**Small unmanned single-rotor helicopter for line inspection**

**Who needs it**
- Our inspection crews look at power lines and masts that no road reaches. They need a petrol machine that stays up longer than a battery allows.
- Our own workshop builds and repairs it, 12 a year, with work bought in where that pays.

**What it must do**
- Lift a 5 kg payload and fly for 0.9 h.
- Carry our forward-looking camera: 110 x 96 x 92 mm, 0.95 kg, 7.4 V, four M4 threads on 80 x 72 mm.
- Hover level at any fuel level, without ballast.

**Fits and limits**
- Payload frame: four M6 screws on a 132 x 70 mm rectangle under the belly. It hangs 200 mm down and must clear the ground.
- Rotor: at most 2.3 m across.
- In the van, main blades off: at most 2.3 m long, 0.85 m wide and 1.5 m high.
- Mass with camera, without fuel: 23 kg, for two people to lift.
- On-board supply: 7.4 V, to suit our chargers.

**Field use**
- 0 to 35 °C, light rain, rough grass.
- Starts from the van's 12 V battery. Refuels with the body closed.
- Main blades change with hand tools in 10 minutes.

**Safety**
- If the engine stops, the pilot can still bring it down under control.
- Loss of the radio link stops the engine.
- Loss of one flight battery must not cost control.

**Cost and parts**
- Aim: €15,000 a machine for material, bought parts and outside work, with its share of any tooling.
- Bearings, seals and screws in ISO or DIN sizes, from stock.

# The design

### What has to be lifted

My sum of the parts is 26 kg, over the 23 kg target, so I size for 26. With 5 kg of payload and 2.8 kg of fuel (3.8 l × 0.74), take-off mass is 33.8 kg, or 332 N.

A 2.08 m rotor sweeps 3.4 m². The ideal hover takes 332 × √(332 / (2 × 1.225 × 3.4)) = 2.1 kW. With blade and stabilizer-bar drag I estimate 35 N m at the mast, which is 4.6 kW at 1,250 rpm. Tail rotor, fan and losses make it 5.4 kW. An 85 cc two-stroke gives 6.8 kW.

I also take a 3 g landing. The rear legs stand nearer the mast, so each carries 332 × 3 × 222 / 394 / 2 = 281 N, 315 mm out from its saddle screw. That puts about 115 MPa into the 30 x 25 x 1.5 cross tube at its screw holes.

### Choices that set the layout

| Question | Taken | Alternative | Why it loses |
|---|---|---|---|
| Rotor diameter | 2.08 m | 2.3 m, the limit | At the teeter stop the tip passes about 30 mm from the tail disc, against 100 mm |
| Engine place | 310 mm ahead of the mast | 200 mm behind it | 3.6 kg × 0.51 m / 26 kg moves the balance 70 mm aft and calls for ballast |
| 7:1 reduction | Toothed belt 2:1, gears 3.5:1 | One gear pair | With a 20-tooth pinion the gear is 213 mm across; the frames stand 120 mm apart |
| Tail drive | Two quarter-turn round belts, only one of them in the model yet | Shaft and two bevel boxes | Two more oil-tight gear sets to make and shim |
| Steadying | Bar on the head, gyros as help | Gyros alone | A gyro fault would leave no damping |
| Shell | Formed ASA | Glass laminate | Lighter, but every half is laid up by hand; the cost aim decides |

### Engine to mast

The belt is 25 mm wide and rated 14 kW, twice the engine's power, because a single cylinder pulses. A bridge with a third bearing takes the belt's pull off the crankshaft.

The 50 N m freewheel sits in the large pulley and sees 7.4 × 2 = 15 N m. It lies ahead of the layshaft, so main and tail rotor keep turning together when the engine stops.

The 20:70 gears, module 1.5, carry 15 / 0.015 = 1 kN at the teeth and run in oil. Full throttle leaves 44 N m at the mast, against 35 needed. The 6 mm bolt through mast and head post then sees 44 / 0.020 = 2.2 kN a section, or 78 MPa. The upper bearing plate takes the lift.

The fan blows 0.06 m³/s through the fins. That carries off 3.5 kW at a 48 K rise.

### Head and blades

The hub teeters ±8° and meets the post at its stops. The blade's running pull at the hub is an estimated 6 kN. It goes through a thrust bearing and an M8 screw into the spindle, then through a 6 mm bolt in double shear at 106 MPa.

Blades are laminated spruce, routed, with aluminium cheeks at the root. A lead strip brings the outer blade's centre of mass from 42% to 32% of the chord, against flutter. Two 8 mm fitted bolts hold each blade.

The bar's weights are flattened to a streamline to save power. Two oil dampers make the bar follow the mast.

### Control forces

- **Swashplate:** I allow 3 N m a blade. Through the 47 mm horn and the 20:45 mixing lever that is 28 N a push rod. Collective asks 0.5 N m of each of three servos, cyclic up to 1.4 N m of one. They give 1.1 N m continuously and 3.2 at peak, so the full cyclic load can only be brief. How much of it steady forward flight holds must be worked out; above 1.1 N m the swash servos must be stronger too, and their current goes into the battery sums.
- **Tail pitch:** I allow 1.5 N m a grip. Two grips on 18 mm levers ask 167 N, or 2.3 N m on the servo's 14 mm arm. That is within the peak but over the continuous rating, so it needs measuring. Hover never lets go of this load: the tail needs a servo good for 2.3 N m continuously, and its stall current must be checked against one battery's 20 A, its running current against the two batteries' 5 Ah over 0.9 h.
- **Throttle:** the same servo, lightly loaded.

### Tail and airframe

Full throttle asks 44 / 1.248 = 35 N of tail thrust. The 50 x 1 boom then sees about 16 MPa at its rear cradle, even without help from the struts. A jack screw stretches the one belt drawn to 90 N a strand.

Two 2.28 mm side frames carry engine, gearbox, tank and boom. Folded cross walls brace them, and the engine's air duct is one of them. I estimate the first sideways mode at 24 Hz, against the rotor's 20.8 Hz.

### Materials and processes

At 12 a year nothing repays a casting die or an injection mould.

| Pieces | Material | Process and what it asks |
|---|---|---|
| Side frames, floor, walls, trays, bulkhead | 5052-H32 sheet | Laser cut, many bent; straight folds |
| Gear case, plates, saddles, clamps, tail housing | 6061-T6 | Milled; rounded inside corners |
| Hub, head post, grips, bar beam, swashplate | 7075-T6 | Milled or turned; cross holes reamed in jigs |
| Mast, shafts, spindles, main gear, bar rods | 42CrMo4 | Turned; gears hobbed, teeth and seal tracks hardened |
| Skids, legs, boom, struts, hoop | 6061-T6 tube | Sawn or bent soft and aged; landing gear welded |
| Shell halves and rim; glazing | ASA; acrylic | Vacuum formed; draft at the seam |
| Main blades; tail blades | Spruce; ash | Routed |
| Seam strips, fan shroud, tail cone, battery stops | PA12 | Sintered |

Engine, clutch, freewheel, belts, bearings, seals, servos, dampers, tank and radio are bought.

### Wires and hoses

Two 7.4 V, 2.5 Ah batteries feed one rail, each through its own fuse, switch and ideal diode. All servos stalled, with the rest, draw 16.5 A; one battery gives 20. Ignition has its own battery and shares no wire with the board. Its kill switch opens when the receiver's pulse stops.

Leads run in clips along the frames, and the tail servo's runs inside the boom. Fuel runs from a stern valve to the tank, then through a cock on the floor, with its lever under the belly, to the carburettor.

### Assembly and service

1. Weld the landing gear; fit floor, saddles and right frame.
2. Fit gearbox, engine and belt, and only then tension the belt.
3. Fit cross walls, tank and trays; close with the left frame.
4. Fit swashplate, tail, head, shell, bar arms and blades.

The endless tail belt hangs on its pulley before the upper bearing plate goes on, as the second one must. Changing one means taking off the shell, the head, the swashplate, the servo deck and that plate. I accept this for a belt without a joint.

### Check against the brief

- **5 kg payload:** met on power, 5.4 of 6.8 kW by estimate. The four M6 threads are on 132 x 70 mm, 240 mm above ground, which leaves only 40 mm under the payload frame on level ground; rough grass is to be tested.
- **0.9 h:** to be tested. It needs 2.8 kg / (5.4 kW × 0.9 h) = 0.58 kg/kWh or better.
- **Camera:** fits its tray on four gel mounts, 80 x 72 mm apart, with its 96 mm between flanges 118 mm apart. Picture steadiness to be tested.
- **Level hover:** to be tested; estimated within 15 mm of the mast at any fuel level, as drawn. The second tail belt and its wider pulleys move the balance aft, and a heavier tail servo would too, so it must be worked out again with them.
- **Rotor:** met, 2.08 m of the 2.3 m allowed.
- **Van size:** met, 2.18 x 0.73 m against 2.3 x 0.85 m, with the bar turned fore and aft, where it reaches past the nose. Height is 1.32 m with the bar fully tilted, against 1.5 m.
- **23 kg:** missed, about 26 kg. The ASA shell is part of the price. Question to the buyer: may two people lift 13 kg each, or must 3 kg come off, starting with a dearer laminate shell?
- **7.4 V:** met; both flight batteries and the ignition's are 7.4 V.
- **Heat and rain:** rain missed, for the tail belt's thin margin; rain and the whole range from 0 to 35 °C are to be tested once the tail servo and the tail drive are changed. The radial bearings are sealed except the freewheel's, the thrust bearings are open (the tail's, out in the weather, still need a seal), and strips lie under the top seam, but rain can enter round the mast. The control board lies beside that opening, the swash servos lie under it, and the tail servo stands in the open. So the board must be lacquered and its plugs packed with silicone grease, neither of which the model shows yet; all servos are splash-proof, as the stronger tail servo must be too. The wet tail belt pulls an estimated 73 N where full pitch asks 62, a thin margin. A second round belt of matched length must run beside it, for 2 × 73 = 146 N. The wider pulleys are still to be worked out, and so is the balance, which the second belt's 115 g alone moves 3 mm aft.
- **12 V start, closed refuelling:** the belly socket is rated 60 A, just what the starter takes, so the lead's voltage drop must be worked out and a start at 0 °C tested. Refuelling is met: the stern valve opens outside the shell.
- **Blade change:** four bolts; time to be tested.
- **Engine stop:** freewheel fitted; descent to be tested.
- **Radio loss:** provided by the kill switch; to be tested.
- **One battery lost:** missed until a stronger tail servo is found whose stall current leaves the sum within 20 A; with the present one it is 16.5 A. At about 3 A, again with the present one, one battery lasts 0.8 h, and less if the stronger servo draws more, so the crew lands early.
- **Stock sizes:** missed by a few parts. The 18 x 28 x 7 and 25 x 37 x 5 seals, the tail's thrust bearings, the M3 x 18 screws and the 4, 5 and 6 mm shoulder screws are catalogue sizes outside the standards' lists. Each must give way to a listed size, unless the buyer allows it.
- **€15,000:** not costed; material, bought parts, outside work and the tooling's share must be summed before release. Folded sheet, milled bar, formed ASA and routed wood serve it.
- **Frame mode:** 24 Hz is close to 20.8 Hz and must be measured before free flight.

### Yaw control and rain: not yet safe to fly

The model that follows has neither the stronger tail servo nor the second tail belt. Both hold up its release, and so do the swash servos' steady load, the seals for the tail's thrust bearings, the cost and the buyer's answers on mass and stock sizes.

design.py (build123d, millimetres) builds the pieces and their assembly, and ends with product, the parts list, where each made piece names the folder of its shop programs. Its other words: bodies: what moves as one, the first standing still; joins: how the copies of a body hold; joints: a tree, each at 0 in the pose drawn; stops: copies that meet at the end of a range; loops: pins that close a linkage; couples: gears, screws, belts and cables; cables: drawn only; order: each copy with the way it comes from, and how far; show: about six seconds of the product at work; yearly: how many are made in a year; spec: the ratings, loads, sizes and flows of such a product; drives: what moves each axis; tools: tool points with their payload; balances: it walks, flies, swims or balances. Part 1 of 5:

FILE: design.py
"""Small unmanned single-rotor helicopter. x points aft, y to the right, z up; the mast stands at x = y = 0."""
import math
from contextlib import contextmanager
from functools import cache

from build123d import *


# ---------------------------------------------------------------- features that many pieces share
X, Y, Z = Vector(1, 0, 0), Vector(0, 1, 0), Vector(0, 0, 1)
PITCH = {3: 0.5, 4: 0.7, 5: 0.8, 6: 1.0, 8: 1.25, 10: 1.5}  # metric coarse threads
CLEAR = {3: 3.4, 4: 4.5, 5: 5.5, 6: 6.6, 8: 9}  # their clearance holes
LEAD_IN = 0.5
SLIP = 0.04  # play of a running or slip fit, off the shaft
SNUG, EASY, PROUD, TIGHT = 0.015, 0.012, 0.006, 0.011  # a bearing's housing is so much under its ring (N7), or over it where the ring floats (H7); its shaft so much over: k5, or m5 under a belt's pull
DOWEL_HOLE = 3 - SNUG  # reamed under size, so that a dowel of 3 m6 is always tight in it
GRIP_FLOAT = 0.15  # a grip's screw tightens on the spindle's end, not on the bearings
CUTTER_R, BIG_CUTTER_R = 3.4, 6  # inside corners, a little over the end mills' radii
SIDES = (-1, 1)
BEARING = {"6004": (20, 42, 12), "6002": (15, 32, 9), "6001": (12, 28, 8), "6901": (12, 24, 6), "698": (8, 19, 6), "688": (8, 16, 5), "624": (4, 13, 5),
           "6810": (50, 65, 7), "6904": (20, 37, 9), "6804": (20, 32, 7)}  # bore, outside, width
BEARING_FLANGE = {"698": (22, 1.5)}  # diameter, thickness
BEARING_GRAMS = {"6004": (25, 44), "6002": (11, 19), "6001": (8, 14), "6901": (4, 7), "698": (2.2, 6.1), "688": (1.4, 2.6), "624": (1, 2.1),
                 "6810": (26, 26), "6904": (13, 23), "6804": (7, 11)}  # of the inner and the outer ring


def rod(at, along, d, length, mode=Mode.ADD):
    add(Solid.make_cylinder(d / 2, length, Plane(at, z_dir=along)), mode=mode)


def block(x, y, z, mode=Mode.ADD):
    add(Solid.make_box(x[1] - x[0], y[1] - y[0], z[1] - z[0], Plane((x[0], y[0], z[0]))), mode=mode)


def drilled(at, along, d, depth):
    rod(at, along, d, depth, Mode.SUBTRACT)


def seat(at, along, d, depth):
    """A reamed or bored hole with its lead-in."""
    drilled(at, along, d, depth)
    add(Solid.make_cone(d / 2 + LEAD_IN, d / 2, LEAD_IN, Plane(at, z_dir=along)), mode=Mode.SUBTRACT)


def tapped(at, along, d, depth, pitch=None):
    """A blind thread, with the tap drill running on beyond it."""
    pitch = pitch or PITCH[d]
    drilled(at, along, d, depth)
    drilled(at, along, round(d - pitch, 1), depth + 2.5 * pitch)


def eased(corners):
    """A lathe profile of (radius, z); a third figure chamfers that corner."""
    points = []
    for k, (r, z, *chamfer_size) in enumerate(corners):
        for other in (corners[k - 1], corners[(k + 1) % len(corners)]) if chamfer_size else ():
            share = chamfer_size[0] / math.dist((r, z), other[:2])
            points.append((r + (other[0] - r) * share, z + (other[1] - z) * share))
        if not chamfer_size:
            points.append((r, z))
    return points


def turned(corners, mode=Mode.ADD):
    revolve(Face(Wire.make_polygon([(r, 0, z) for r, z in eased(corners)])), Axis.Z, mode=mode)


def rounded_line(points, radii, closed=False):
    """Straights through the points, with an arc of the given radius at each corner."""
    points, edges = [Vector(p) for p in points], []
    corners = range(len(points)) if closed else range(1, len(points) - 1)
    marks = [] if closed else [(points[0], None, points[0])]
    for k, radius in zip(corners, radii):
        back, on = (points[k - 1] - points[k]).normalized(), (points[(k + 1) % len(points)] - points[k]).normalized()
        half = math.radians(back.get_angle(on)) / 2
        run, crown = radius / math.tan(half), (back + on).normalized() * (radius / math.sin(half) - radius)
        marks.append((points[k] + back * run, points[k] + crown if radius else None, points[k] + on * run))
    marks.append((marks[0][0] if closed else points[-1], None, None))
    for (start, crown, end), following in zip(marks, marks[1:]):
        edges += [Edge.make_three_point_arc(start, crown, end)] if crown is not None else []
        edges.append(Edge.make_line(end, following[0]))
    return edges


def outline(corners, radius=0):
    """A face in XY through corners (x, y), rounded by the radius or by a corner's own third figure."""
    points = [c[:2] for c in corners]
    radii = [c[2] if len(c) > 2 else radius for c in corners]
    face = Face(Wire(rounded_line(points, radii, closed=True)))
    return face if face.normal_at().Z > 0 else -face


def mirrored(half):
    """The corners of a whole outline from those of its half at +x."""
    return [*half, *[(-c[0], *c[1:]) for c in half[::-1] if c[0]]]


def both_sides(half):
    """The corners of a whole outline from those of its half at +y."""
    return [*half, *[(c[0], -c[1], *c[2:]) for c in half[::-1]]]


def inside_corners(sketch):
    """The vertices at which a mill leaves its radius."""
    corners = []
    for face in sketch.faces():
        for vertex in face.vertices():
            ways = [(edge % end) * (1 - 2 * end) for edge in face.edges() for end in (0, 1) if (edge @ end - Vector(vertex)).length < 1e-4]
            middle = sum(ways, Vector())
            if middle.length > 0.05 and not face.is_inside(Vector(vertex) + middle.normalized() * 0.05):
                corners.append(vertex)
    return corners


def polar(r, degrees, z=0.0):
    return Vector(r * math.cos(math.radians(degrees)), r * math.sin(math.radians(degrees)), z)


def frame(origin, z_dir, x_dir=None):
    return Plane(origin, x_dir=x_dir, z_dir=z_dir).location


def point(place, *at):
    return (place * Pos(*at)).position


def way(place, direction):
    return (place * Pos(direction)).position - place.position


def root(f, low, high):
    """Where f passes through zero between low and high."""
    rising = f(high) > f(low)
    for _ in range(36):
        middle = (low + high) / 2
        low, high = (low, middle) if (f(middle) > 0) == rising else (middle, high)
    return middle


def wrapped(wheels, out=0.0):
    """The arcs and straights of a belt or strap that runs anticlockwise round wheels (x, y, radius); a negative radius presses on its back."""
    wheels, runs, edges = [(Vector(x, y), radius + out) for x, y, radius in wheels], [], []
    for (a, one), (b, other) in zip(wheels[-1:] + wheels, wheels):
        runs.append(math.degrees(math.atan2((b - a).Y, (b - a).X) - math.asin((other - one) / (b - a).length)) - 90)
    for (centre, radius), start, end in zip(wheels, runs, runs[1:] + runs[:1]):
        sweep_angle = (end - start) % math.copysign(360, radius)
        edges.append(Edge.make_three_point_arc(*[centre + polar(radius, start + sweep_angle * share) for share in (0, 0.5, 1)]))
    return [edge for arc, following in zip(edges, edges[1:] + edges[:1]) for edge in (arc, Edge.make_line(arc @ 1, following @ 0))]


def steps(a, b, n):
    return [a + (b - a) * k / n for k in range(n + 1)]


def curve(points, closed=False):
    return Edge.make_spline(points, periodic=closed, parameters=list(range(len(points) + closed)))


# ---------------------------------------------------------------- shell, glazing and rim
# The skin, station by station: x, half width, bottom, top, widest line, fullness above it.
SKIN = [(-446, 144, 368, 874, 600, 2.7), (-310, 177, 264, 921, 612, 3.0), (-180, 199, 222, 934, 615, 3.1), (0, 242, 210, 930, 600, 2.9),
        (200, 283, 204, 902, 565, 2.8), (400, 271, 222, 846, 525, 2.7), (540, 200, 272, 788, 495, 2.4), (640, 112, 345, 740, 480, 2.0)]
NOSE_X, STERN_X = SKIN[0][0], SKIN[-1][0]
KEEL_FULLNESS = 2.7
DRAFT = 0.055  # slope of the skin at the seam, off the forming tool
SHELL_WALL = 1.75
SEAM = 0.25  # half the gap between the halves
BELLY_Z = 250  # the shell ends here, over the floor; cooling air leaves by the gap
HATCH_X, HATCH_D = 15, 216  # opening round the mast
# Side scoops: x, stand-off from the skin, bottom, top.
SCOOP = [(-192, 52, 486, 852), (-50, 35, 466, 826), (80, 20, 446, 796), (200, 4, 430, 762), (280, -12, 420, 735)]
SCOOP_R, SCOOP_BLEND, MOUTH_X, MOUTH_LIP = 8, 4, -180, 2
OVERRUN = 14  # the tool runs on past both trimmed ends
RIBS = [NOSE_X - OVERRUN, -430, -400, -360, -310, -245, -180, -90, 0, 100, 200, 300, 400, 470, 540, 590, 625, STERN_X + OVERRUN]
LOUVRE_X, LOUVRE_Z, LOUVRE_W = (385, 470), [478 + 22 * k for k in range(7)], 11.113
DOME_DEPTH, DOME_CUT, DOME_RISE = 140, 0.47, 0.2  # the glazing is the cap of an egg, cut at this share of its half axis
GLAZING_WALL, GLAZING_X, GLAZING_OUT = 1.6, -449, 0.17  # it stands out to meet the rim that it is glued into
POSTS, GROMMET_HOLE = [(-106, 532), (-91, 718), (290, 566)], 7  # x, z of the screws that hold the shell
RIM_X, RIM_WALL, RIM_GAP = (-470, -418), 2.1, 0.3
RIM_SCREW_X, RIM_SCREW_TURNS, RIM_NUT_HOLE = -431, (35, 90, 145), 6.4
TRIM_D = 7
# Strips under the seam tie the halves to each other and to the bulkhead, and keep the rain out: top (1) or keel (-1), from and to, and the x of each pair of screws.
STRIP_END, STRIP_HALF, STRIP_T, STRIP_GAP, STRIP_FLANGE, STRIP_SCREW_Y, STRIP_SCREW_IN = STERN_X + 0.5, 17, 2, 0.3, 19, 10, 12
SEAM_STRIPS = {"Front seam strip": (1, -414, -100, (-370, -140)), "Middle seam strip": (1, 130, 385, (160, 260)), "Rear seam strip": (1, 385.5, STRIP_END, (410, 530)),
               "Keel seam strip": (-1, 520, STRIP_END, (570,))}


def between(rows, x):
    """The row at x on smooth curves through all rows."""
    k = max(0, min(len(rows) - 2, sum(r[0] <= x for r in rows) - 1))
    a, b = rows[k], rows[k + 1]
    h = b[0] - a[0]
    t = (x - a[0]) / h

    def rate(i, c):
        p, q, r = rows[(j := max(1, min(len(rows) - 2, i))) - 1:j + 2]
        one, two = (q[c] - p[c]) / (q[0] - p[0]), (r[c] - q[c]) / (r[0] - q[0])
        return one + (two - one) * (2 * rows[i][0] - p[0] - q[0]) / (r[0] - p[0])

    return [(1 + 2 * t) * (1 - t) ** 2 * a[c] + t * (1 - t) ** 2 * h * rate(k, c) + t * t * (3 - 2 * t) * b[c] + t * t * (t - 1) * h * rate(k + 1, c) for c in range(1, len(a))]


def station(x):
    """Half width, bottom, top, widest line and fullness of the skin, from the tip of the glazing to the stern."""
    if x >= NOSE_X:
        return between(SKIN, x)
    w, z0, z1, mid, n = SKIN[0][1:]
    s = DOME_CUT + (1 - DOME_CUT) * (NOSE_X - x) / DOME_DEPTH
    f, centre = math.sqrt(max(1 - s * s, 1e-4) / (1 - DOME_CUT ** 2)), (z0 + z1) / 2
    lifted = centre + DOME_RISE * (NOSE_X - x)
    return w * f, lifted + (z0 - centre) * f, lifted + (z1 - centre) * f, lifted + (mid - centre) * f, n


def skin(x, turn, out=0.0, rows=station):
    """A point of the left skin: turn runs from 0 (top seam) to 180 (keel); out stands off along the normal."""
    def spot(x, turn):
        w, z0, z1, mid, n = rows(x)
        s, c = math.sin(math.radians(turn)), math.cos(math.radians(turn))
        n, high = (n, z1 - mid) if c > 0 else (KEEL_FULLNESS, mid - z0)
        r = (abs(s) ** n + abs(c) ** n) ** (-1 / n)
        return Vector(x, -w * s * r, mid + (high - DRAFT * w * s * r) * c * r)

    here = spot(x, turn)
    if not out:
        return here
    around = spot(x, turn + 0.1) - spot(x, turn - 0.1)
    normal = Vector(0, around.Z, -around.Y).normalized()
    return here + normal * out * math.hypot(1, (spot(x + 0.5, turn) - spot(x - 0.5, turn)).dot(normal))


def half_width(x, z, out=0.0):
    """How far the skin stands from the middle plane at height z."""
    return -skin(x, root(lambda turn: skin(x, turn, out).Z - z, 0, 180), out).Y


def half_section(x, out):
    line = curve([skin(x, turn, out, lambda at: between(SKIN, at)) for turn in steps(-3, 183, 20)])
    return Face(Wire([line, Edge.make_line(line @ 1, line @ 0)]))


def scoop_section(x, out):
    stand, z0, z1 = between(SCOOP, x)
    side = [Vector(x, -half_width(x, z) - stand - out, z) for z in steps(z0 + SCOOP_R, z1 - SCOOP_R, 6)]
    edges, roots = [curve(side)], []
    for end, level, along in ((side[0], -1, -(edges[0] % 0)), (side[-1], 1, edges[0] % 1)):
        inward = Vector(0, 1, level * 2 * DRAFT).normalized()
        corner = end + (along + inward) * (SCOOP_R + out)
        roots.append(corner + inward * (80 if level > 0 else 70))
        edges += [Edge.make_bezier(end, end + along * (SCOOP_R + out), corner), Edge.make_line(corner, roots[-1])]
    return Face(Wire([*edges, Edge.make_line(*roots)]))


def slanted(x, facing):
    """A plane across the fuselage, through x at the seam, that leans by the draft; its normal points out of the material."""
    return Plane((x, 0, 0), z_dir=(facing, -1.2 * DRAFT, 0))


@cache
def hull(out):
    """The left half of the fuselage with its scoop, as a solid that runs a little past the seam and both ends."""
    with BuildPart() as scoop:
        loft([scoop_section(x, out) for x in steps(SCOOP[0][0] - 10, SCOOP[-1][0], 5)])
        split(bisect_by=slanted(SCOOP[0][0] - 13 - out, -1), keep=Keep.BOTTOM)
    with BuildPart() as body:
        loft([half_section(x, out) for x in RIBS])
        add(scoop.part)
        fillet(body.faces().sort_by(SortBy.AREA)[-1].inner_wires()[0].edges(), SCOOP_BLEND - out)
    return body.part


def mouth_floor():
    """The line (y, z), just outside the skin, down to which the scoop's front is cut open."""
    return [(-half_width(MOUTH_X, z) - MOUTH_LIP, z) for z in steps(SCOOP[0][2] - 20, SCOOP[0][3] + 20, 20)]


@cache
def shell_blank():
    with BuildPart() as blank:
        add(hull(0))
        add(hull(-SHELL_WALL), mode=Mode.SUBTRACT)
        with Locations((NOSE_X, -SEAM, BELLY_Z)):
            Box(STERN_X - NOSE_X, 400, 800, align=(Align.MIN, Align.MAX, Align.MIN), mode=Mode.INTERSECT)
    return blank.part


@cache
def make_shell_left():
    floor = mouth_floor()
    with BuildPart() as shell:
        add(shell_blank())
        with BuildSketch(Plane.XY.offset(860)):  # mast opening
            with Locations((HATCH_X, 0)):
                Circle(HATCH_D / 2)
        extrude(amount=100, mode=Mode.SUBTRACT)
        with BuildSketch(Plane.YZ.offset(MOUTH_X)):  # scoop mouth
            with BuildLine():
                Spline(*floor)
                Polyline(floor[-1], (-320, floor[-1][1]), (-320, floor[0][1]), floor[0])
            make_face()
        extrude(amount=-19, mode=Mode.SUBTRACT)
        with BuildSketch(Plane.XZ):  # outlet louvres, grommet holes
            with Locations(*[(sum(LOUVRE_X) / 2, z) for z in LOUVRE_Z]):
                SlotCenterToCenter(LOUVRE_X[1] - LOUVRE_X[0], LOUVRE_W)
            with Locations(*POSTS):
                Circle(GROMMET_HOLE / 2)
        extrude(amount=320, mode=Mode.SUBTRACT)
        for at, normal in rim_screws(-1):
            drilled(at + normal * 5, -normal, RIM_NUT_HOLE, 12)
        for at, normal in seam_screws(-1):
            drilled(at + normal * 5, -normal, CLEAR[4], 12)
    return shell.part


def make_shell_right():
    with BuildPart() as shell:
        add(mirror(make_shell_left(), Plane.XZ))
    return shell.part


def on_skin(x, turn, side):
    """A point of the left or right skin, and the normal there."""
    flip = lambda p: Vector(p.X, -side * p.Y, p.Z)
    along, around = (skin(x + dx, turn + dt) - skin(x - dx, turn - dt) for dx, dt in ((1, 0), (0, 0.2)))
    normal = along.cross(around).normalized()
    return flip(skin(x, turn)), flip(normal if normal.Y < 0 else -normal)


def rim_screws(side):
    return [on_skin(RIM_SCREW_X, turn, side) for turn in RIM_SCREW_TURNS]


def turn_at(x, y, level):
    """The turn at which the skin stands y from the top seam (level 1) or from the keel (-1)."""
    return root(lambda turn: -skin(x, turn).Y - y, *((0, 80) if level > 0 else (100, 180)))


def seam_screws(side, names=SEAM_STRIPS):
    return [on_skin(x, turn_at(x, STRIP_SCREW_Y, SEAM_STRIPS[name][0]), side) for name in names for x in SEAM_STRIPS[name][3]]


def stern_screw(level):
    return Vector(STRIP_END, 0, skin(STERN_X, 90 - 90 * level).Z - level * STRIP_SCREW_IN)


def seam_strip(name):
    level, start, end, _ = SEAM_STRIPS[name]
    flanged = end == STRIP_END

    def core(out, more):
        sections = []
        for x in steps(start - 3, end + 3, 8):
            left = [skin(x, turn, out) for turn in steps(90 - 90 * level, turn_at(x, STRIP_HALF + 2 + more, level), 5)]
            left[0] = Vector(x, 0, left[0].Z)
            foot = Vector(x, left[-1].Y, skin(x, 90 - 90 * level).Z - level * (STRIP_FLANGE + more))
            flip = lambda p: Vector(p.X, -p.Y, p.Z)
            sections.append(Face(Wire([curve(left), *Wire.make_polygon([left[-1], foot, flip(foot), flip(left[-1])], close=False).edges(), curve([flip(p) for p in left[::-1]])])))
        with BuildPart() as body:
            loft(sections)
            block((start - more, end - STRIP_T if flanged and more else end + more), (-STRIP_HALF - more / 2, STRIP_HALF + more / 2), (200, 950), Mode.INTERSECT)
        return body.part

    with BuildPart() as strip:
        add(core(-SHELL_WALL - STRIP_GAP, 0))
        add(core(-SHELL_WALL - STRIP_GAP - STRIP_T, 2), mode=Mode.SUBTRACT)
        for at, normal in (screw for side in SIDES for screw in seam_screws(side, [name])):
            drilled(at, -normal, RIM_NUT_HOLE, 6)
        if flanged:
            drilled(stern_screw(level), -X, RIM_NUT_HOLE, STRIP_T)
    return strip.part


def make_front_seam_strip():
    return seam_strip("Front seam strip")


def make_middle_seam_strip():
    return seam_strip("Middle seam strip")


def make_rear_seam_strip():
    return seam_strip("Rear seam strip")


def make_keel_seam_strip():
    return seam_strip("Keel seam strip")


def whole_section(points):
    """A face through the points of its left half, from the top seam to the keel."""
    left = [Vector(p.X, 0 if k in (0, len(points) - 1) else p.Y, p.Z) for k, p in enumerate(points)]
    return Face(Wire([curve(left), curve([Vector(p.X, -p.Y, p.Z) for p in left[::-1]])]))


def dome(out):
    """The solid nose inside the glazing's outer or inner face."""
    half_axis = DOME_DEPTH / (1 - DOME_CUT)
    tip = NOSE_X - DOME_DEPTH
    with BuildPart() as nose:
        sections = []
        for angle in steps(math.acos(DOME_CUT), 0.05, 10):
            x = tip + half_axis * (1 - math.cos(angle))
            points = [skin(x, turn) for turn in steps(0, 180, 20)]
            middle = (points[0] + points[-1]) / 2
            sections.append(whole_section([p + ((p - middle).normalized() * math.sin(angle) - X * math.cos(angle)) * out for p in points]))
        loft(sections)
    return nose.part


def make_glazing():
    with BuildPart() as glazing:
        add(dome(GLAZING_OUT))
        add(dome(GLAZING_OUT - GLAZING_WALL), mode=Mode.SUBTRACT)
        split(bisect_by=Plane.YZ.offset(GLAZING_X), keep=Keep.BOTTOM)
    return glazing.part


def band(out):
    with BuildPart() as core:
        loft([whole_section([skin(x, turn, out) for turn in steps(0, 180, 20)]) for x in steps(RIM_X[0] - 6, RIM_X[1] + 6, 8)])
    return core.part


@cache
def make_rim():
    with BuildPart() as rim:
        add(band(RIM_GAP + RIM_WALL))
        add(band(RIM_GAP), mode=Mode.SUBTRACT)
        block(RIM_X, (-200, 200), (300, 950), Mode.INTERSECT)
        for at, normal in (screw for side in SIDES for screw in rim_screws(side)):
            drilled(at + normal * 6, -normal, CLEAR[4], 12)
    return rim.part


def hatch_trim(side):
    """Black rubber piping round the mast opening; each shell half has its own."""
    def on_edge(angle):
        p = polar(HATCH_D / 2 - TRIM_D / 2 + 0.8, angle) + X * HATCH_X
        return Vector(p.X, side * p.Y, skin(p.X, turn_at(p.X, p.Y, 1)).Z - 1)

    path = curve([on_edge(angle) for angle in steps(0.4, 179.6, 12)])
    with BuildPart() as trim:
        loft([Face(Wire.make_circle(TRIM_D / 2, Plane(path @ u, x_dir=(path % u).cross(Z), z_dir=path % u))) for u in steps(0, 1, 15)])
    return trim.part


# ---------------------------------------------------------------- landing gear
SKID_D, SKID_WALL, TRACK, SKID_R = 25, 1.5, 700, 80
SKID_X = (-318, 222)  # where the ends turn up
SKID_RISE, SKID_END = (22, 16), (178, 158)  # angle and length of the front and rear end
LEG_X = (-222, 172)
LEG_W, LEG_WALL, LEG_CORNER, LEG_R, LEG_ANGLE = 30, 1.5, 5, 215, 68
LEG_TOP, LEG_BOLT_Y, LEG_SLEEVE_HOLE = 240, 35, 10.2
GUSSET_T, GUSSET_BASE, GUSSET_TOP, GUSSET_H = 1.52, 64, 16, 54
HANDLE_D, HANDLE_WALL, HANDLE_SPAN, HANDLE_H, HANDLE_R, HANDLE_FROM_END, INSERT_L = 16, 1.5, 112, 56, 36, 13, 12  # HANDLE_R: the tightest that the tube bends
CLIP_W, CLIP_TOP, CLIP_BOTTOM = 18, 15.5, 15  # the collars that carry the handles
LEG_DOWN = Vector(0, math.cos(math.radians(LEG_ANGLE)), -math.sin(math.radians(LEG_ANGLE)))


def swept_tube(edges, d, wall):
    path = Wire(edges)
    with BuildSketch(Plane(edges[0] @ 0, z_dir=edges[0] % 0)) as section:
        Circle(d / 2)
        if wall:
            Circle(d / 2 - wall, mode=Mode.SUBTRACT)
    sweep(section.sketch.faces()[0].moved(Location()), path=path)


def skid_ends():
    """For each end of a skid: its tip, the way out along it, and the way up from it."""
    for side, x, rise, length in zip(SIDES, SKID_X, SKID_RISE, SKID_END):
        out = Vector(side * math.cos(math.radians(rise)), 0, math.sin(math.radians(rise)))
        yield X * x + out * length, out, Vector(-side * out.Z, 0, abs(out.X))


def skid_path():
    front, rear = (tip for tip, out, up in skid_ends())
    return rounded_line([front, X * SKID_X[0], X * SKID_X[1], rear], [SKID_R] * 2)


def handle_feet():
    return [(tip - out * (HANDLE_FROM_END + step), out, up) for tip, out, up in skid_ends() for step in (0, HANDLE_SPAN)]


def make_skid():
    with BuildPart() as skid:
        swept_tube(skid_path(), SKID_D, SKID_WALL)
        for at, out, up in handle_feet():
            drilled(at + up * 13, -up, CLEAR[5], 26)
    return skid.part


def leg_path():
    foot = Vector(0, TRACK / 2, SKID_D / 2) - LEG_DOWN * (SKID_D / 2)
    knee = foot + LEG_DOWN * ((LEG_TOP - SKID_D / 2 - foot.Z) / LEG_DOWN.Z)
    return rounded_line([(0, -foot.Y, foot.Z), (0, -knee.Y, knee.Z), knee, foot], [LEG_R] * 2)


def make_cross_tube():
    path = leg_path()
    with BuildPart() as tube:
        with BuildSketch(Plane(path[0] @ 0, x_dir=X, z_dir=path[0] % 0)):
            RectangleRounded(LEG_W, SKID_D, LEG_CORNER)
            RectangleRounded(LEG_W - 2 * LEG_WALL, SKID_D - 2 * LEG_WALL, LEG_CORNER - LEG_WALL, mode=Mode.SUBTRACT)
        sweep(path=Wire(path))
        for side in SIDES:
            drilled((0, side * LEG_BOLT_Y, LEG_TOP), -Z, CLEAR[6], SKID_D)
            drilled((0, side * LEG_BOLT_Y, LEG_TOP - SKID_D - 1), Z, LEG_SLEEVE_HOLE, SKID_D / 2)  # for the sleeve that keeps the screw from crushing the tube
    return tube.part


def make_gusset():
    with BuildPart() as gusset:
        extrude(outline(mirrored([(GUSSET_BASE / 2, -4), (GUSSET_BASE / 2, 4), (GUSSET_TOP / 2, GUSSET_H)]), 3), GUSSET_T)
    return gusset.part


def handle_path():
    half = HANDLE_SPAN / 2
    return rounded_line([(-half, 0, 0), (-half, 0, HANDLE_H), (half, 0, HANDLE_H), (half, 0, 0)], [HANDLE_R] * 2)


def make_handle():
    with BuildPart() as handle:
        swept_tube(handle_path(), HANDLE_D, HANDLE_WALL)
    return handle.part


INSERT_R = HANDLE_D / 2 - HANDLE_WALL - 0.1
INSERT = [(2.5, 0), (INSERT_R, 0, HANDLE_WALL), (INSERT_R, INSERT_L, LEAD_IN), (2.5, INSERT_L)]


def make_handle_insert():
    """Tapped M5, and welded into the handle's end; the bead fills its chamfer and is dressed flush"""
    with BuildPart() as insert:
        turned(INSERT)
    return insert.part


def make_handle_collar():
    with BuildPart() as collar:
        extrude(outline(mirrored([(CLIP_BOTTOM, -CLIP_BOTTOM, 10), (CLIP_BOTTOM, CLIP_TOP, 7)])), CLIP_W / 2, both=True)
        drilled(Z * -CLIP_W / 2, Z, SKID_D + 0.3, CLIP_W)
        drilled(Y * CLIP_TOP, -Y, CLEAR[5], CLIP_TOP + CLIP_BOTTOM)
    return collar.part


def make_skid_plug():
    shank = SKID_D / 2 - SKID_WALL + 0.25
    with BuildPart() as plug:
        turned([(0, 4), (SKID_D / 2, 4, 2), (SKID_D / 2, 0), (shank, 0), (shank, -9, 0.8), (8.5, -9), (8.5, 1), (0, 1)])
    return plug.part


# ---------------------------------------------------------------- frame
HALF = 60  # from the middle to the inside of a side frame
FRAME_T, FLOOR_T, TRAY_T = 2.28, 0.76, 1.21
FLOOR_Z = LEG_TOP + FLOOR_T
SADDLE_W, SADDLE_H, SADDLE_ARCH, SCREW_PAIR = 26, 14, 9, 7
TANK_SADDLE_X, TANK_SADDLE_W, TANK_SADDLE_H, TANK_SADDLE_ARCH, PAYLOAD_THREAD = (-66, 66), 14, 20, 13, 13  # they carry the tank on pads and, under the floor, the payload
PLATE_Z, PLATE_T, ARM_X, ARM_W = (600, 745), 15, (-45, 100), 26  # the gear case's floor, and the underside of the bearing plate
COLUMN_X = (-68, 118)
BOOM_Z, BOOM_D, BOOM_WALL, BOOM_X = 610, 50, 1, (145, 1295)
CRADLE_X, CRADLE_T, CRADLE_H, CRADLE_SCREWS, CAP_SCREW_Y = (165, 420), 12, 35, (13, 27), 34
STRUT_FOOT = (CRADLE_X[1], 298)
ENGINE_X, ENGINE_Z, ENGINE_PLATE_T, ENGINE_BOLTS, ENGINE_PLATE_SCREWS, ENGINE_SPIGOT = -310, 365, 10, 28, (-38, 0, 48), (56, 4)  # in the nose, where it balances the tail
CYLINDER_Z, FINS_X, HEAD_X, HEAD_SCREWS = 50, 57, 136, [(side * 20, 62) for side in SIDES]  # on the engine; y, z of the two threads in its head
BRIDGE_Z, BRIDGE_T, BRIDGE_SCREWS = 214.5, 10, (-11, 11)  # on the engine: the bridge that carries the crankshaft above its pulley
AVIONICS_X, AVIONICS_Z, CAMERA_TRAY_X, CAMERA_Z = (-394, -82), 604, (-512, -344), 552
TRAY_FLANGE, TRAY_HOLE, TRAY_R, AVIONICS_SCREWS, CAMERA_TRAY_SCREWS = 20, 13, 2, (-380, -240, -95), (-400, -353)
# Cross walls brace the side frames, and put the airframe's first sideways mode at 24 Hz, over the rotor's 20.8: x of the web, from and to in z. The firewall keeps the engine's heat from the tank.
FIREWALL_X, FIREWALL_Z, FIREWALL_T, BRACE_X, BRACE_Z, BRACE_T = -94, (243, 505), 0.91, 156, (250, 572), 1.21
WALL_FLANGE, WALL_HOLE, WALL_INSET, BRACE_STRUT = 18, 11, 12, 12
CLINCH_HOLE, CLINCH_BODY = {4: 5.4, 5: 6.4}, {4: 7.9, 5: 8.7}  # self-clinching nuts, by their thread
PYLON_X, PYLON_Z, PYLON_T, BELT_SLOT = (-79, 132), (584, 760), 0.91, (44, 100)  # ahead of and behind the gearbox, with their flanges toward it
REAR_WALL_X, REAR_WALL_Z, REAR_FOOT_HALF = STRUT_FOOT[0] + WALL_HOLE, (STRUT_FOOT[1] - WALL_INSET, BRACE_Z[1]), 45
# The air duct closes round the cylinder and runs down to the floor; a wall under the engine plate closes its front.
DUCT_Z, DUCT_T, DUCT_R, DUCT_WALL_Z, DUCT_WALL_T, DUCT_WALL_SCREW_Y = (243, 462.6), 0.61, 1, (256, 371.5), 0.91, 35
DUCT_X, AIR_OUTLET = (ENGINE_X + FINS_X, ENGINE_X + HEAD_X + DUCT_T), ((-206, -176), 110)
GAUGE_Z, SIGHT_GLASS_D = 609, 10  # the speed pickup on the left, and the oil's sight glass on the right
EXHAUST_AT, VENT_AT, CABLE_HOLE_D = (-120, -82), (144, 30), 10
COCK_AT, COCK_D, COCK_SCREW, STARTER_SOCKET_AT, STARTER_SOCKET_D = (10, 100), 20, 16, (-150, 88), 16  # on the floor, worked from under the belly
# The shell's posts are tubes that run right through the frame, so that the side frames take no moment from them: the way that each clamp's ears point.
POST_D, POST_WALL, POST_EARS, POST_CLAMP_T, POST_CLAMP_SCREW = 20, 1, (X, -X, -Z), 8, 18
# Where cable clips are bolted to the side frames: x, z.
CLIP_HOLES = {"board": (-92, 636), "pylon": (-92, 672), "deck": (20, 752), "boom": (148, 615), "stern": (385, 596), "aft": (300, 443), "middle": (60, 479), "high": (-108, 580),
              "fuel": (-150, 325), "nose": (-340, 596)}
FLOOR_HALF = [(-238, 66), (-140, 114), (60, 136), (250, 138), (400, 96), (455, 40)]

# Drive train: engine, 32:64 toothed belt, layshaft, 20:70 gears, mast; 7:1 in all. Belt and freewheel bear twice the engine's 6.8 kW and more, for its single cylinder
MODULE, PINION_TEETH, GEAR_TEETH, BACKLASH = 1.5, 20, 70, 0.1
LAY_X = MODULE * (PINION_TEETH + GEAR_TEETH) / 2
BELT_PITCH, BELT_W, BELT_TEETH, CLUTCH_TEETH, PULLEY_TEETH, BELT_Z = 5, 25, 200, 32, 64, 563  # 5MGT
BELT_LAND, BELT_BACK, TOOTH_SINK, GROOVE_D, GROOVE_MOUTH = 0.57, 1.17, 0.6, 3.2, 3.9
IDLER_X, IDLER_D, IDLER_W, IDLER_TRAVEL = 50, 40, 28, 12  # from the crankshaft; it presses on the back of the slack run, and slides in a slot of the bridge


def belt_wheels(idler_y):
    clutch, pulley = (n * BELT_PITCH / (2 * math.pi) for n in (CLUTCH_TEETH, PULLEY_TEETH))
    return [(LAY_X, 0, pulley), (ENGINE_X + IDLER_X, idler_y, -IDLER_D / 2 - BELT_BACK), (ENGINE_X, 0, clutch)]


IDLER_Y = root(lambda y: sum(edge.length for edge in wrapped(belt_wheels(y))) - BELT_TEETH * BELT_PITCH, 20, 45)
IDLER_SLOT = (IDLER_X, -round(IDLER_Y))  # on the bridge
THROTTLE_AT, THROTTLE_RISE = (-75, 50), 105  # the carburettor's shaft on the engine, and its servo above it

# Standard servo: 40.4 x 20 case, ear holes at 49.5 x 10, 25-tooth spline
SERVO_L, SERVO_W, SERVO_EARS, SERVO_EAR_T, SERVO_UP, SERVO_DOWN, SERVO_MID = 40.4, 20, 54.5, 2.5, 10, 26.7, -10.1
SERVO_HOLES = [(SERVO_MID + x, y) for x in (-24.75, 24.75) for y in (-5, 5)]
HORN_L, HORN_SHORT, HORN_Z = 28, 14, (13, 19)

FRAME_OUTLINE = [(-239, 256), (-239, FLOOR_Z), (196, FLOOR_Z), (430, 286), (430, 605), (172, 605), (132, 650), (132, PLATE_Z[1] + PLATE_T), (-84, PLATE_Z[1] + PLATE_T), (-108, 736), (-108, 625),
                 (-394, 625), (-410, 575), (-410, 503), (-391, 492), (-391, 356)]
FRAME_WINDOWS = [[(-376, 368), (-114, 368), (-114, 490), (-126, 520), (-126, 606), (-288, 606), (-288, 576), (-342, 576), (-342, 503), (-376, 503)], [(-394, 576), (-338, 606), (-384, 606)],
                 [(-357, 352), (-228, 266), (-131, 352), (-226, 352), (-241, 325), (-276, 352)], [(-216, 257), (-114, 257), (-114, 347)],
                 [(-96, 276), (126, 584), (-50, 584), (-86, 545), (-86, 520), (-96, 490)], [(-88, 260), (137, 260), (137, 573)],
                 [(154, 268), (392, 574), (345, 587), (312, 548), (268, 548), (235, 587), (184, 587), (154, 566)], [(165, 257), (194, 257), (412, 299), (412, 575)],
                 [(-61, 622), (90, 744), (-30, 744), (-61, 725)], [(-61, 603), (-20, 603), (0, 626), (20, 603), (85, 603), (113, 625), (113, 742)]]


def wall_screws(span):
    return steps(span[0] + WALL_INSET, span[1] - WALL_INSET, 2)


SADDLE_HOLES = [*[(x + side * SCREW_PAIR, FLOOR_Z + SADDLE_H / 2) for x in LEG_X for side in SIDES], *[(x, FLOOR_Z + TANK_SADDLE_H / 2) for x in TANK_SADDLE_X]]
PLATE_HOLES = [(x + side * SCREW_PAIR, z + level * PLATE_T / 2) for z, level in zip(PLATE_Z, SIDES) for x in ARM_X for side in SIDES]
ENGINE_HOLES = [*[(ENGINE_X + x, ENGINE_Z + BRIDGE_Z + BRIDGE_T / 2) for x in BRIDGE_SCREWS], *[(ENGINE_X + x, ENGINE_Z - ENGINE_PLATE_T / 2) for x in ENGINE_PLATE_SCREWS]]
CRADLE_HOLES = [(x, BOOM_Z - down) for x in CRADLE_X for down in CRADLE_SCREWS]
BLOCK_HOLES = [*SADDLE_HOLES, *PLATE_HOLES, *CRADLE_HOLES]
TRAY_HOLES = [(x, z + TRAY_HOLE) for xs, z in ((AVIONICS_SCREWS, AVIONICS_Z), (CAMERA_TRAY_SCREWS, CAMERA_Z)) for x in xs]
FIREWALL_HOLES, BRACE_HOLES, REAR_WALL_HOLES = ([(x - WALL_HOLE, z) for z in wall_screws(span)] for x, span in ((FIREWALL_X, FIREWALL_Z), (BRACE_X, BRACE_Z), (REAR_WALL_X, REAR_WALL_Z)))
PYLON_HOLES = [(x - side * WALL_HOLE, z) for x, side in zip(PYLON_X, SIDES) for z in wall_screws(PYLON_Z)]
DUCT_HOLES = [(DUCT_X[0] + WALL_HOLE, z) for z in (268, 345)]
POST_CLAMP_HOLES = [(x + side * POST_CLAMP_SCREW * ears.Z, z + side * POST_CLAMP_SCREW * ears.X) for (x, z), ears in zip(POSTS, POST_EARS) for side in SIDES]
REAR_FOOT_SCREWS = [(STRUT_FOOT[0], side * LEG_BOLT_Y) for side in SIDES]
THROTTLE_SERVO = (ENGINE_X + THROTTLE_AT[0], ENGINE_Z + THROTTLE_AT[1] + THROTTLE_RISE)


def make_side_frame():
    """Drawn flat: x as in the helicopter, y is its height."""
    with BuildPart() as plate:
        with BuildSketch():
            add(outline(FRAME_OUTLINE, 8))
            for window in FRAME_WINDOWS:
                add(outline(window, 6), mode=Mode.SUBTRACT)
            for d, holes in ((CLEAR[5], [*BLOCK_HOLES, *ENGINE_HOLES, STRUT_FOOT]), (POST_D + 0.4, POSTS), (SIGHT_GLASS_D + 0.5, [(0, GAUGE_Z)]),
                             (CLEAR[4], [*TRAY_HOLES, *FIREWALL_HOLES, *BRACE_HOLES, *REAR_WALL_HOLES[1:], *PYLON_HOLES, *DUCT_HOLES, *POST_CLAMP_HOLES]),
                             (CLEAR[3], [*CLIP_HOLES.values(), *[(THROTTLE_SERVO[0] - x, THROTTLE_SERVO[1] + y) for x, y in SERVO_HOLES]])):
                with Locations(*holes):
                    Circle(d / 2, mode=Mode.SUBTRACT)
            with Locations((THROTTLE_SERVO[0] - SERVO_MID, THROTTLE_SERVO[1])):
                RectangleRounded(SERVO_L + 0.6, SERVO_W + 0.6, 0.5, mode=Mode.SUBTRACT)
        extrude(amount=FRAME_T)
    return plate.part


def make_floor():
    (front, rear), width = AIR_OUTLET
    with BuildPart() as floor:
        with BuildSketch():
            add(outline(both_sides(FLOOR_HALF), 25))
            for d, holes in ((CLEAR[6], [(x, side * LEG_BOLT_Y) for x in (*LEG_X, *TANK_SADDLE_X) for side in SIDES]), (32, [EXHAUST_AT]), (CABLE_HOLE_D, [VENT_AT]), (COCK_D + 0.4, [COCK_AT]),
                             (CLEAR[3], [(COCK_AT[0] + side * COCK_SCREW, COCK_AT[1]) for side in SIDES]), (STARTER_SOCKET_D + 0.3, [STARTER_SOCKET_AT]), (CLEAR[4], REAR_FOOT_SCREWS)):
                with Locations(*holes):
                    Circle(d / 2, mode=Mode.SUBTRACT)
            with Locations(((front + rear) / 2, 0)):
                RectangleRounded(rear - front, width, 5, mode=Mode.SUBTRACT)
            for x, length, count in ((0, 96, 5), (300, 170, 7)):  # drains
                with Locations((x, 0)):
                    with GridLocations(0, 22, 1, count):
                        SlotOverall(length, 16, mode=Mode.SUBTRACT)
        extrude(amount=FLOOR_T)
    return floor.part


def saddle_block(width, high, arch, screws):
    extrude(Plane.YZ.offset(-width / 2) * outline(mirrored([(HALF, high), (HALF, 0), (27, 0), (22, arch, BIG_CUTTER_R)])), width, dir=X)
    for side in SIDES:
        for x in screws:
            tapped((x, side * HALF, high / 2), Y * -side, 5, 11.5)


def make_saddle():
    with BuildPart() as saddle:
        saddle_block(SADDLE_W, SADDLE_H, SADDLE_ARCH, (-SCREW_PAIR, SCREW_PAIR))
        for side in SIDES:
            drilled((0, side * LEG_BOLT_Y, 0), Z, 6, SADDLE_H)
    return saddle.part


def make_tank_saddle():
    """The payload's threads are blind: too long a screw meets metal, not the tank."""
    with BuildPart() as saddle:
        saddle_block(TANK_SADDLE_W, TANK_SADDLE_H, TANK_SADDLE_ARCH, [0])
        for side in SIDES:
            tapped((0, side * LEG_BOLT_Y, 0), Z, 6, PAYLOAD_THREAD)
    return saddle.part


def make_engine_plate():
    """Its bore takes the spigot under the crankcase, and so sets the crankshaft midway between the side frames."""
    front = ENGINE_PLATE_SCREWS[0] - 6
    with BuildPart() as plate:
        with BuildSketch():
            add(outline(both_sides([(front + 10, 20, BIG_CUTTER_R), (front, 42), (front, HALF), (FINS_X, HALF)]), 2))
            for low, high in zip(ENGINE_PLATE_SCREWS, ENGINE_PLATE_SCREWS[1:]):
                with Locations(*[((low + high) / 2, side * 46) for side in SIDES]):
                    RectangleRounded(high - low - 12, 19, BIG_CUTTER_R, mode=Mode.SUBTRACT)
            with Locations((44, 0)):
                RectangleRounded(18, 54, BIG_CUTTER_R, mode=Mode.SUBTRACT)
            with GridLocations(2 * ENGINE_BOLTS, 2 * ENGINE_BOLTS, 2, 2):
                Circle(CLEAR[6] / 2, mode=Mode.SUBTRACT)
        extrude(amount=-ENGINE_PLATE_T)
        seat((0, 0, 0), -Z, ENGINE_SPIGOT[0], ENGINE_PLATE_T)
        for side in SIDES:
            tapped((FINS_X, side * DUCT_WALL_SCREW_Y, -ENGINE_PLATE_T / 2), -X, 4, 9)
            for x in ENGINE_PLATE_SCREWS:
                tapped((x, side * HALF, -ENGINE_PLATE_T / 2), Y * -side, 5, 11.5)
    return plate.part


def make_engine_bridge():
    """Its bearing takes the belt's pull off the crankshaft, and centres it before the belt is tightened; the outer ring floats. Drawn upside down."""
    x, y = IDLER_SLOT
    with BuildPart() as bridge:
        with BuildSketch():
            add(outline([(-20, -HALF), (20, -HALF), (x + 9, y - 14, 6), (x + 9, y + 14, 6), (20, -8, BIG_CUTTER_R), (20, HALF), (-20, HALF)], 2))
            with Locations((0, 32)):
                RectangleRounded(30, 24, BIG_CUTTER_R, mode=Mode.SUBTRACT)
            with Locations((12, -32)):
                RectangleRounded(54, 24, BIG_CUTTER_R, mode=Mode.SUBTRACT)
            with Locations(IDLER_SLOT):
                SlotCenterToCenter(IDLER_TRAVEL, CLEAR[6], rotation=90, mode=Mode.SUBTRACT)
        extrude(amount=BRIDGE_T)
        seat(Z * BRIDGE_T, -Z, BEARING["6002"][1] + EASY, BRIDGE_T)
        for x in BRIDGE_SCREWS:
            for side in SIDES:
                tapped((x, side * HALF, BRIDGE_T / 2), Y * -side, 5, 11.5)
    return bridge.part


DECK_SCREWS = [(x, side * 14) for x in (ARM_X[0], 36) for side in SIDES]
GUIDE_SCREWS = [(105, side * 14) for side in SIDES]
SPIGOT_D, SPIGOT_L, COLUMN_D, COLUMN_THREAD, COLUMN_SCREW_BORE, COLUMN_SCREW_SUNK = 10, 4.5, 14, 13, 9.5, 5.5
PLATE_SEATS = [(0, "6004", 36), (LAY_X, "6001", 24)]  # x, bearing, bore of the lip behind it
CASE_SEATS, KEEPER_SCREWS = [PLATE_SEATS[0][:2], (LAY_X, "6904")], [(LAY_X, side * 23) for side in SIDES]  # the keepers' washers stand under the layshaft's bearing
PLATE_SKIN, PLATE_RIB, ARM_END, END_FLOAT = 3, 6, 16, 0.2
# The gears run in 60 ml of oil, in a case whose cover is bedded in flange sealant.
CASE_H, CASE_R, CASE_WALL, COVER_T, COVER_BOSS, LOBE_R, GAUGE_PAD, PAD_SLOPE = 24, (56, 20), 3.5, 2.5, 8, 4, 16, 20  # CASE_R: the rooms of gear and pinion
COVER_SCREWS = [*[polar(CASE_R[0] + CASE_WALL, side * turn) for turn in (58, 140) for side in SIDES], *[X * LAY_X + polar(CASE_R[1] + CASE_WALL, side * 55) for side in SIDES]]
COVER_DOWELS, DOWEL_DEPTH, COVER_DOWEL_HOLE = [(57.5, side * 22.5) for side in SIDES], 6.5, 3.1  # pressed into the case; the cover slips over them
COVER_SEALS, CASE_SEAL, FILLER_PLUG_AT = [(0, (35, 47, 7)), (LAY_X, (18, 28, 7))], (25, 37, 5), polar(44, 60)  # radial shaft seals, DIN 3760 A


def plate_ribs(seats, bosses):
    """What keeps the whole thickness in the bearing plate and in the gear case's floor."""
    with BuildSketch() as ribs:
        with Locations((sum(COLUMN_X) / 2, 0)):
            Rectangle(COLUMN_X[1] - COLUMN_X[0], PLATE_RIB)
        with Locations(*[(x, 0) for x in ARM_X]):
            Rectangle(PLATE_RIB, 2 * HALF)
        with Locations(*[(x, side * (HALF - ARM_END / 2)) for x in ARM_X for side in SIDES]):
            Rectangle(ARM_W, ARM_END)
        for at, radius in (*[((x, 0), BEARING[size][1] / 2 + 4) for x, size, *_ in seats], *[((x, 0), 7.5) for x in COLUMN_X], *[(at, 4.2) for at in bosses]):
            with Locations(at):
                Circle(radius)
        fillet(inside_corners(ribs.sketch_local), CUTTER_R)
    return ribs.sketch


def plate_holes():
    """For the columns and for the side frames' screws."""
    for x in COLUMN_X:
        seat((x, 0, 0), -Z, SPIGOT_D, SPIGOT_L + 1)
        drilled((x, 0, 0), -Z, CLEAR[5], PLATE_T)
        drilled((x, 0, -PLATE_T), Z, COLUMN_SCREW_BORE, COLUMN_SCREW_SUNK)
    for x in ARM_X:
        for side in SIDES:
            for step in (-SCREW_PAIR, SCREW_PAIR):
                tapped((x + step, side * HALF, -PLATE_T / 2), Y * -side, 5, 11.5)


def make_bearing_plate():
    """Locates mast and layshaft, and takes the rotor's lift. z = 0 is the face toward the gears."""
    (front, rear), arm = ARM_X, ARM_W / 2
    half = [(COLUMN_X[0] - 9, 9, 4), (front - arm, 14, BIG_CUTTER_R), (front - arm, HALF), (front + arm, HALF), (front + arm, 27, BIG_CUTTER_R), (14, 27, 20), (30, 21, 20),
            (rear - arm, 21, BIG_CUTTER_R), (rear - arm, HALF), (rear + arm, HALF), (rear + arm, 14, BIG_CUTTER_R), (COLUMN_X[1] + 9, 9, 4)]
    with BuildPart() as plate:
        extrude(Plane.XY.offset(-PLATE_T) * outline(both_sides(half)), PLATE_SKIN)
        extrude(plate_ribs(PLATE_SEATS, DECK_SCREWS + GUIDE_SCREWS), PLATE_T, dir=-Z)
        for x, size, lip in PLATE_SEATS:
            seat((x, 0, 0), -Z, BEARING[size][1] - SNUG, BEARING[size][2])
            drilled((x, 0, 0), -Z, lip, PLATE_T)
        plate_holes()
        for x, y in DECK_SCREWS + GUIDE_SCREWS:
            tapped((x, y, -PLATE_T), Z, 4, 10)
    return plate.part


def case_plan(wall):
    with BuildSketch() as plan:
        for (x, *_), radius in zip(PLATE_SEATS, CASE_R):
            with Locations((x, 0)):
                Circle(radius + wall)
        if wall:
            with Locations(*COVER_SCREWS, *COVER_DOWELS):
                Circle(LOBE_R)
            fillet(inside_corners(plan.sketch_local), CUTTER_R)
            for side in SIDES:  # the pads for pickup and sight glass run out into the wall
                with Locations((0, side * HALF)):
                    Trapezoid(GAUGE_PAD + 2 * CASE_WALL / math.tan(math.radians(PAD_SLOPE)), CASE_WALL, PAD_SLOPE, rotation=90 - 90 * side, align=(Align.CENTER, Align.MAX))
    return plan.sketch

def make_gear_case():
    """z = 0 is the floor under the gears. The outer rings of its two bearings float."""
    (front, rear), arm = ARM_X, ARM_W / 2
    half = [(COLUMN_X[0] - 9, 9, 4), (-62, 15, BIG_CUTTER_R), (front - arm, 40), (front - arm, HALF), (33, HALF, 10), (66, 28, BIG_CUTTER_R), (rear - arm, 28, BIG_CUTTER_R), (rear - arm, HALF),
            (rear + arm, HALF), (rear + arm, 14, BIG_CUTTER_R), (COLUMN_X[1] + 9, 9, 4)]
    with BuildPart() as case:
        extrude(outline(both_sides(half)), -PLATE_SKIN)
        extrude(plate_ribs(CASE_SEATS, KEEPER_SCREWS), PLATE_T, dir=-Z)
        extrude(case_plan(CASE_WALL), CASE_H, dir=Z)
        extrude(case_plan(0), CASE_H, dir=Z, mode=Mode.SUBTRACT)
        seat((0, 0, 0), -Z, BEARING["6004"][1] + EASY, BEARING["6004"][2] + END_FLOAT)
        drilled((0, 0, 0), -Z, PLATE_SEATS[0][2], PLATE_T - 2)
        seat((LAY_X, 0, -PLATE_T), Z, BEARING["6904"][1] + EASY, PLATE_T)  # the seal, and the bearing under it
        for at in KEEPER_SCREWS:
            tapped((*at, -PLATE_T), Z, 4, 9)
        plate_holes()
        for at in COVER_SCREWS:
            tapped(at + Z * CASE_H, -Z, 3, 7)
        for at in COVER_DOWELS:
            drilled((*at, CASE_H), -Z, DOWEL_HOLE, DOWEL_DEPTH)
        for side, d in zip(SIDES, (8, SIGHT_GLASS_D)):  # M8 x 1 and M10 x 1
            drilled((0, side * HALF, GAUGE_Z - PLATE_Z[0]), Y * -side, d, 2 * CASE_WALL)
    return case.part


def make_gear_cover():
    with BuildPart() as cover:
        extrude(case_plan(CASE_WALL), COVER_T, dir=Z)
        rod(FILLER_PLUG_AT, Z, 14, COVER_BOSS)
        for x, (shaft, d, width) in COVER_SEALS:
            rod(X * x, Z, d + 5, COVER_BOSS)
            seat((x, 0, COVER_BOSS), -Z, d, width)
            drilled(X * x, Z, shaft + 5, COVER_BOSS)
        for d, holes in ((8, [FILLER_PLUG_AT]), (CLEAR[3], COVER_SCREWS), (COVER_DOWEL_HOLE, COVER_DOWELS)):
            for at in holes:
                drilled(Vector(at), Z, d, COVER_BOSS)
    return cover.part


COLUMN_L = PLATE_Z[1] - PLATE_Z[0]
COLUMN = [(0, -SPIGOT_L), ((SPIGOT_D - 0.02) / 2, -SPIGOT_L, LEAD_IN), ((SPIGOT_D - 0.02) / 2, 0), (COLUMN_D / 2, 0, 0.3), (COLUMN_D / 2, COLUMN_L, 0.3), ((SPIGOT_D - 0.02) / 2, COLUMN_L),
          ((SPIGOT_D - 0.02) / 2, COLUMN_L + SPIGOT_L, LEAD_IN), (0, COLUMN_L + SPIGOT_L)]


def make_column():
    with BuildPart() as column:
        turned(COLUMN)
        tapped(Z * -SPIGOT_L, Z, 5, COLUMN_THREAD)
        tapped(Z * (COLUMN_L + SPIGOT_L), -Z, 5, COLUMN_THREAD)
    return column.part


def make_boom_cradle():
    """Drawn about the boom's axis, z; y is up."""
    with BuildPart() as cradle:
        with BuildSketch():
            add(outline(mirrored([(HALF, -0.5), (HALF, -CRADLE_H), (42, -CRADLE_H), (34, -31, BIG_CUTTER_R)])))
            Circle(BOOM_D / 2, mode=Mode.SUBTRACT)
        extrude(amount=CRADLE_T / 2, both=True)
        for side in SIDES:
            tapped((side * CAP_SCREW_Y, -0.5, 0), -Y, 5, 13)
            for down in CRADLE_SCREWS:
                tapped((side * HALF, -down, 0), X * -side, 5, 11.5)
    return cradle.part


CAP_EAR = 9


def make_boom_cap():
    with BuildPart() as cap:
        with BuildSketch() as plan:
            Circle(BOOM_D / 2 + 4)
            Rectangle(2 * CAP_SCREW_Y + 14, 2 * CAP_EAR)
            fillet([v for v in plan.vertices() if abs(v.Y - CAP_EAR) < 0.01 and abs(v.X) < CAP_SCREW_Y], 1.7)
            Circle(BOOM_D / 2, mode=Mode.SUBTRACT)
            split(bisect_by=Plane.XZ.offset(-0.5), keep=Keep.BOTTOM)
        extrude(amount=CRADLE_T / 2, both=True)
        for side in SIDES:
            drilled((side * CAP_SCREW_Y, CAP_EAR, 0), -Y, CLEAR[5], CAP_EAR)
        drilled((0, 0, 0), Y, 4, BOOM_D)  # for the screw that pins the boom
    return cap.part


def angle_section(t, radius, foot, high):
    """A sheet that lies from y = -foot along z = 0 and is bent up at y = 0, its outside; drawn as (y, z)."""
    return outline([(-foot, 0), (0, 0, radius + t), (0, high), (-t, high), (-t, t, radius), (-foot, t)])


def channel(span, screws=(), t=TRAY_T, flange=TRAY_FLANGE, hole=TRAY_HOLE, half_width=HALF, hole_d=CLEAR[4], radius=TRAY_R):
    """Its web lies on z = 0 and runs along x."""
    half = [(half_width, 0, radius + t), (half_width, flange), (half_width - t, flange), (half_width - t, t, radius)]
    extrude(Plane.YZ.offset(span[0]) * outline(mirrored(half)), span[1] - span[0], dir=X)
    for x in screws:
        drilled((x, -half_width, hole), Y, hole_d, 2 * half_width)


def make_firewall():
    with BuildPart() as wall:
        channel(FIREWALL_Z, wall_screws(FIREWALL_Z), FIREWALL_T, WALL_FLANGE, WALL_HOLE, hole_d=CLINCH_HOLE[4])
    return wall.part


def braced_wall(span):
    """A channel whose web is cut away to two crosses."""
    nodes, rim = wall_screws(span), HALF - BRACE_STRUT
    channel(span, nodes, BRACE_T, WALL_FLANGE, WALL_HOLE, hole_d=CLINCH_HOLE[4])
    with BuildSketch() as windows:
        for low, high in zip(nodes, nodes[1:]):
            with Locations(((low + high) / 2, 0)):
                Rectangle(high - low - BRACE_STRUT, 2 * rim)
                for side in SIDES:
                    Rectangle(math.hypot(high - low, 2 * rim), BRACE_STRUT, rotation=side * math.degrees(math.atan2(2 * rim, high - low)), mode=Mode.SUBTRACT)
        fillet(windows.vertices(), 4)
    extrude(windows.sketch, BRACE_T, mode=Mode.SUBTRACT)


def make_cross_brace():
    with BuildPart() as brace:
        braced_wall(BRACE_Z)
    return brace.part


def make_rear_wall():
    """Braces the rear cradle against the floor, and carries the ignition's battery."""
    bend = TRAY_R + BRACE_T
    with BuildPart() as wall:
        braced_wall(REAR_WALL_Z)
        extrude(outline(both_sides([(FLOOR_Z + 2 * bend, REAR_FOOT_HALF), (REAR_WALL_Z[0], HALF - bend)])), BRACE_T)
        extrude(Plane((FLOOR_Z, 0, 0), x_dir=-X, z_dir=Y) * angle_section(BRACE_T, TRAY_R, 2 * bend, WALL_FLANGE), REAR_FOOT_HALF, both=True)
        drilled((STRUT_FOOT[1], -HALF, WALL_HOLE), Y, CLINCH_HOLE[5], 2 * HALF)
        for x, y in REAR_FOOT_SCREWS:
            drilled((FLOOR_Z, y, WALL_HOLE), X, CLEAR[4], BRACE_T)
        with BuildSketch():
            with Locations(*[(SPARK_BATTERY_Z + side * (SPARK_BATTERY[1] + STRAP_T) / 2, 0) for side in SIDES]):
                SlotOverall(*STRAP_SLOT, rotation=90)
        extrude(amount=BRACE_T, mode=Mode.SUBTRACT)
    return wall.part


def make_pylon_brace():
    """The tail belt runs through the rear one's slot."""
    with BuildPart() as brace:
        channel(PYLON_Z, wall_screws(PYLON_Z), PYLON_T, WALL_FLANGE, WALL_HOLE, hole_d=CLINCH_HOLE[4])
        with BuildSketch():
            with Locations((sum(PYLON_Z) / 2 + 6, 0)):
                RectangleRounded(*BELT_SLOT, 15)
        extrude(amount=PYLON_T, mode=Mode.SUBTRACT)
    return brace.part


def make_air_duct():
    """Its web is screwed to the cylinder head; the flanges lie beside the fins."""
    deep, axis = DUCT_X[1] - DUCT_X[0], ENGINE_Z + CYLINDER_Z
    port = DUCT_X[1] - ENGINE_X - PORT_X
    with BuildPart() as duct:
        channel(DUCT_Z, [z for x, z in DUCT_HOLES], DUCT_T, deep, deep - WALL_HOLE, radius=DUCT_R)
        block((DUCT_Z[0], DUCT_WALL_Z[0]), (-HALF, HALF), (DUCT_X[1] - LEG_X[0] - SADDLE_W / 2 - 1, deep), Mode.SUBTRACT)
        with BuildSketch(Plane.XZ.offset(HALF)):
            with Locations((axis, port)):
                RectangleRounded(PORT_FLANGE[1] + 2, PORT_FLANGE[0] + 2, 1)
        extrude(amount=-DUCT_T, mode=Mode.SUBTRACT)
        drilled(X * axis, Z, PLUG_D + 2, DUCT_T)
        for y, z in HEAD_SCREWS:
            drilled((ENGINE_Z + z, y, 0), Z, CLEAR[4], DUCT_T)
    return duct.part


def make_duct_wall():
    """With the duct it makes a closed box, which also braces the engine sideways."""
    with BuildPart() as wall:
        channel(DUCT_WALL_Z, [z for x, z in DUCT_HOLES], DUCT_WALL_T, WALL_FLANGE, WALL_HOLE, HALF - DUCT_T, CLINCH_HOLE[4])
        for side in SIDES:
            drilled((ENGINE_Z - ENGINE_PLATE_T / 2, side * DUCT_WALL_SCREW_Y, 0), Z, CLEAR[4], DUCT_WALL_T)
    return wall.part


BOARD_X, BOARD_L, BOARD_W, BOARD_R, BOARD_T, MOUNT_H = -146, 112, 92, 3, 1.6, 8  # on its gel mounts the board swings at 32 Hz, and feels a twentieth of the engine's shake
BOARD_HOLES = [(a * (BOARD_L / 2 - 5), b * (BOARD_W / 2 - 5)) for a in SIDES for b in SIDES]
BATTERY_X, BATTERY, PAD_T, STRAP_W, STRAP_T, BATTERY_STRAPS = -320, (140, 47, 14), 2, 20, 1, (-35, 35)  # two flight batteries, one on the other
SPARK_BATTERY, SPARK_BATTERY_Z, STRAP_SLOT = (70, 35, 12), 272, (STRAP_W + 5, 4)
STOP_EAR, STOP_T, STOP_H, STOP_GAP = (-6, BATTERY[1] / 2 + 7), 3, 24, 34
STOP_SCREWS = [(BATTERY_X + a * (BATTERY[0] / 2 + STOP_EAR[0]), b * STOP_EAR[1]) for a in SIDES for b in SIDES]
RECEIVER_AT, IGNITION_AT, KILL_SWITCH_AT = (-226, 21), (-143, 360), (-105, 430)
CAMERA_X, CAMERA, CAMERA_MOUNT = -460, (110, 96, 92), (18, 14, 7)  # its mounts: diameter, height, studs; on them it swings at 12 Hz and less, and feels a hundredth of the engine's shake
CAMERA_SCREWS = [(CAMERA_X + a * 40, b * 36) for a in SIDES for b in SIDES]
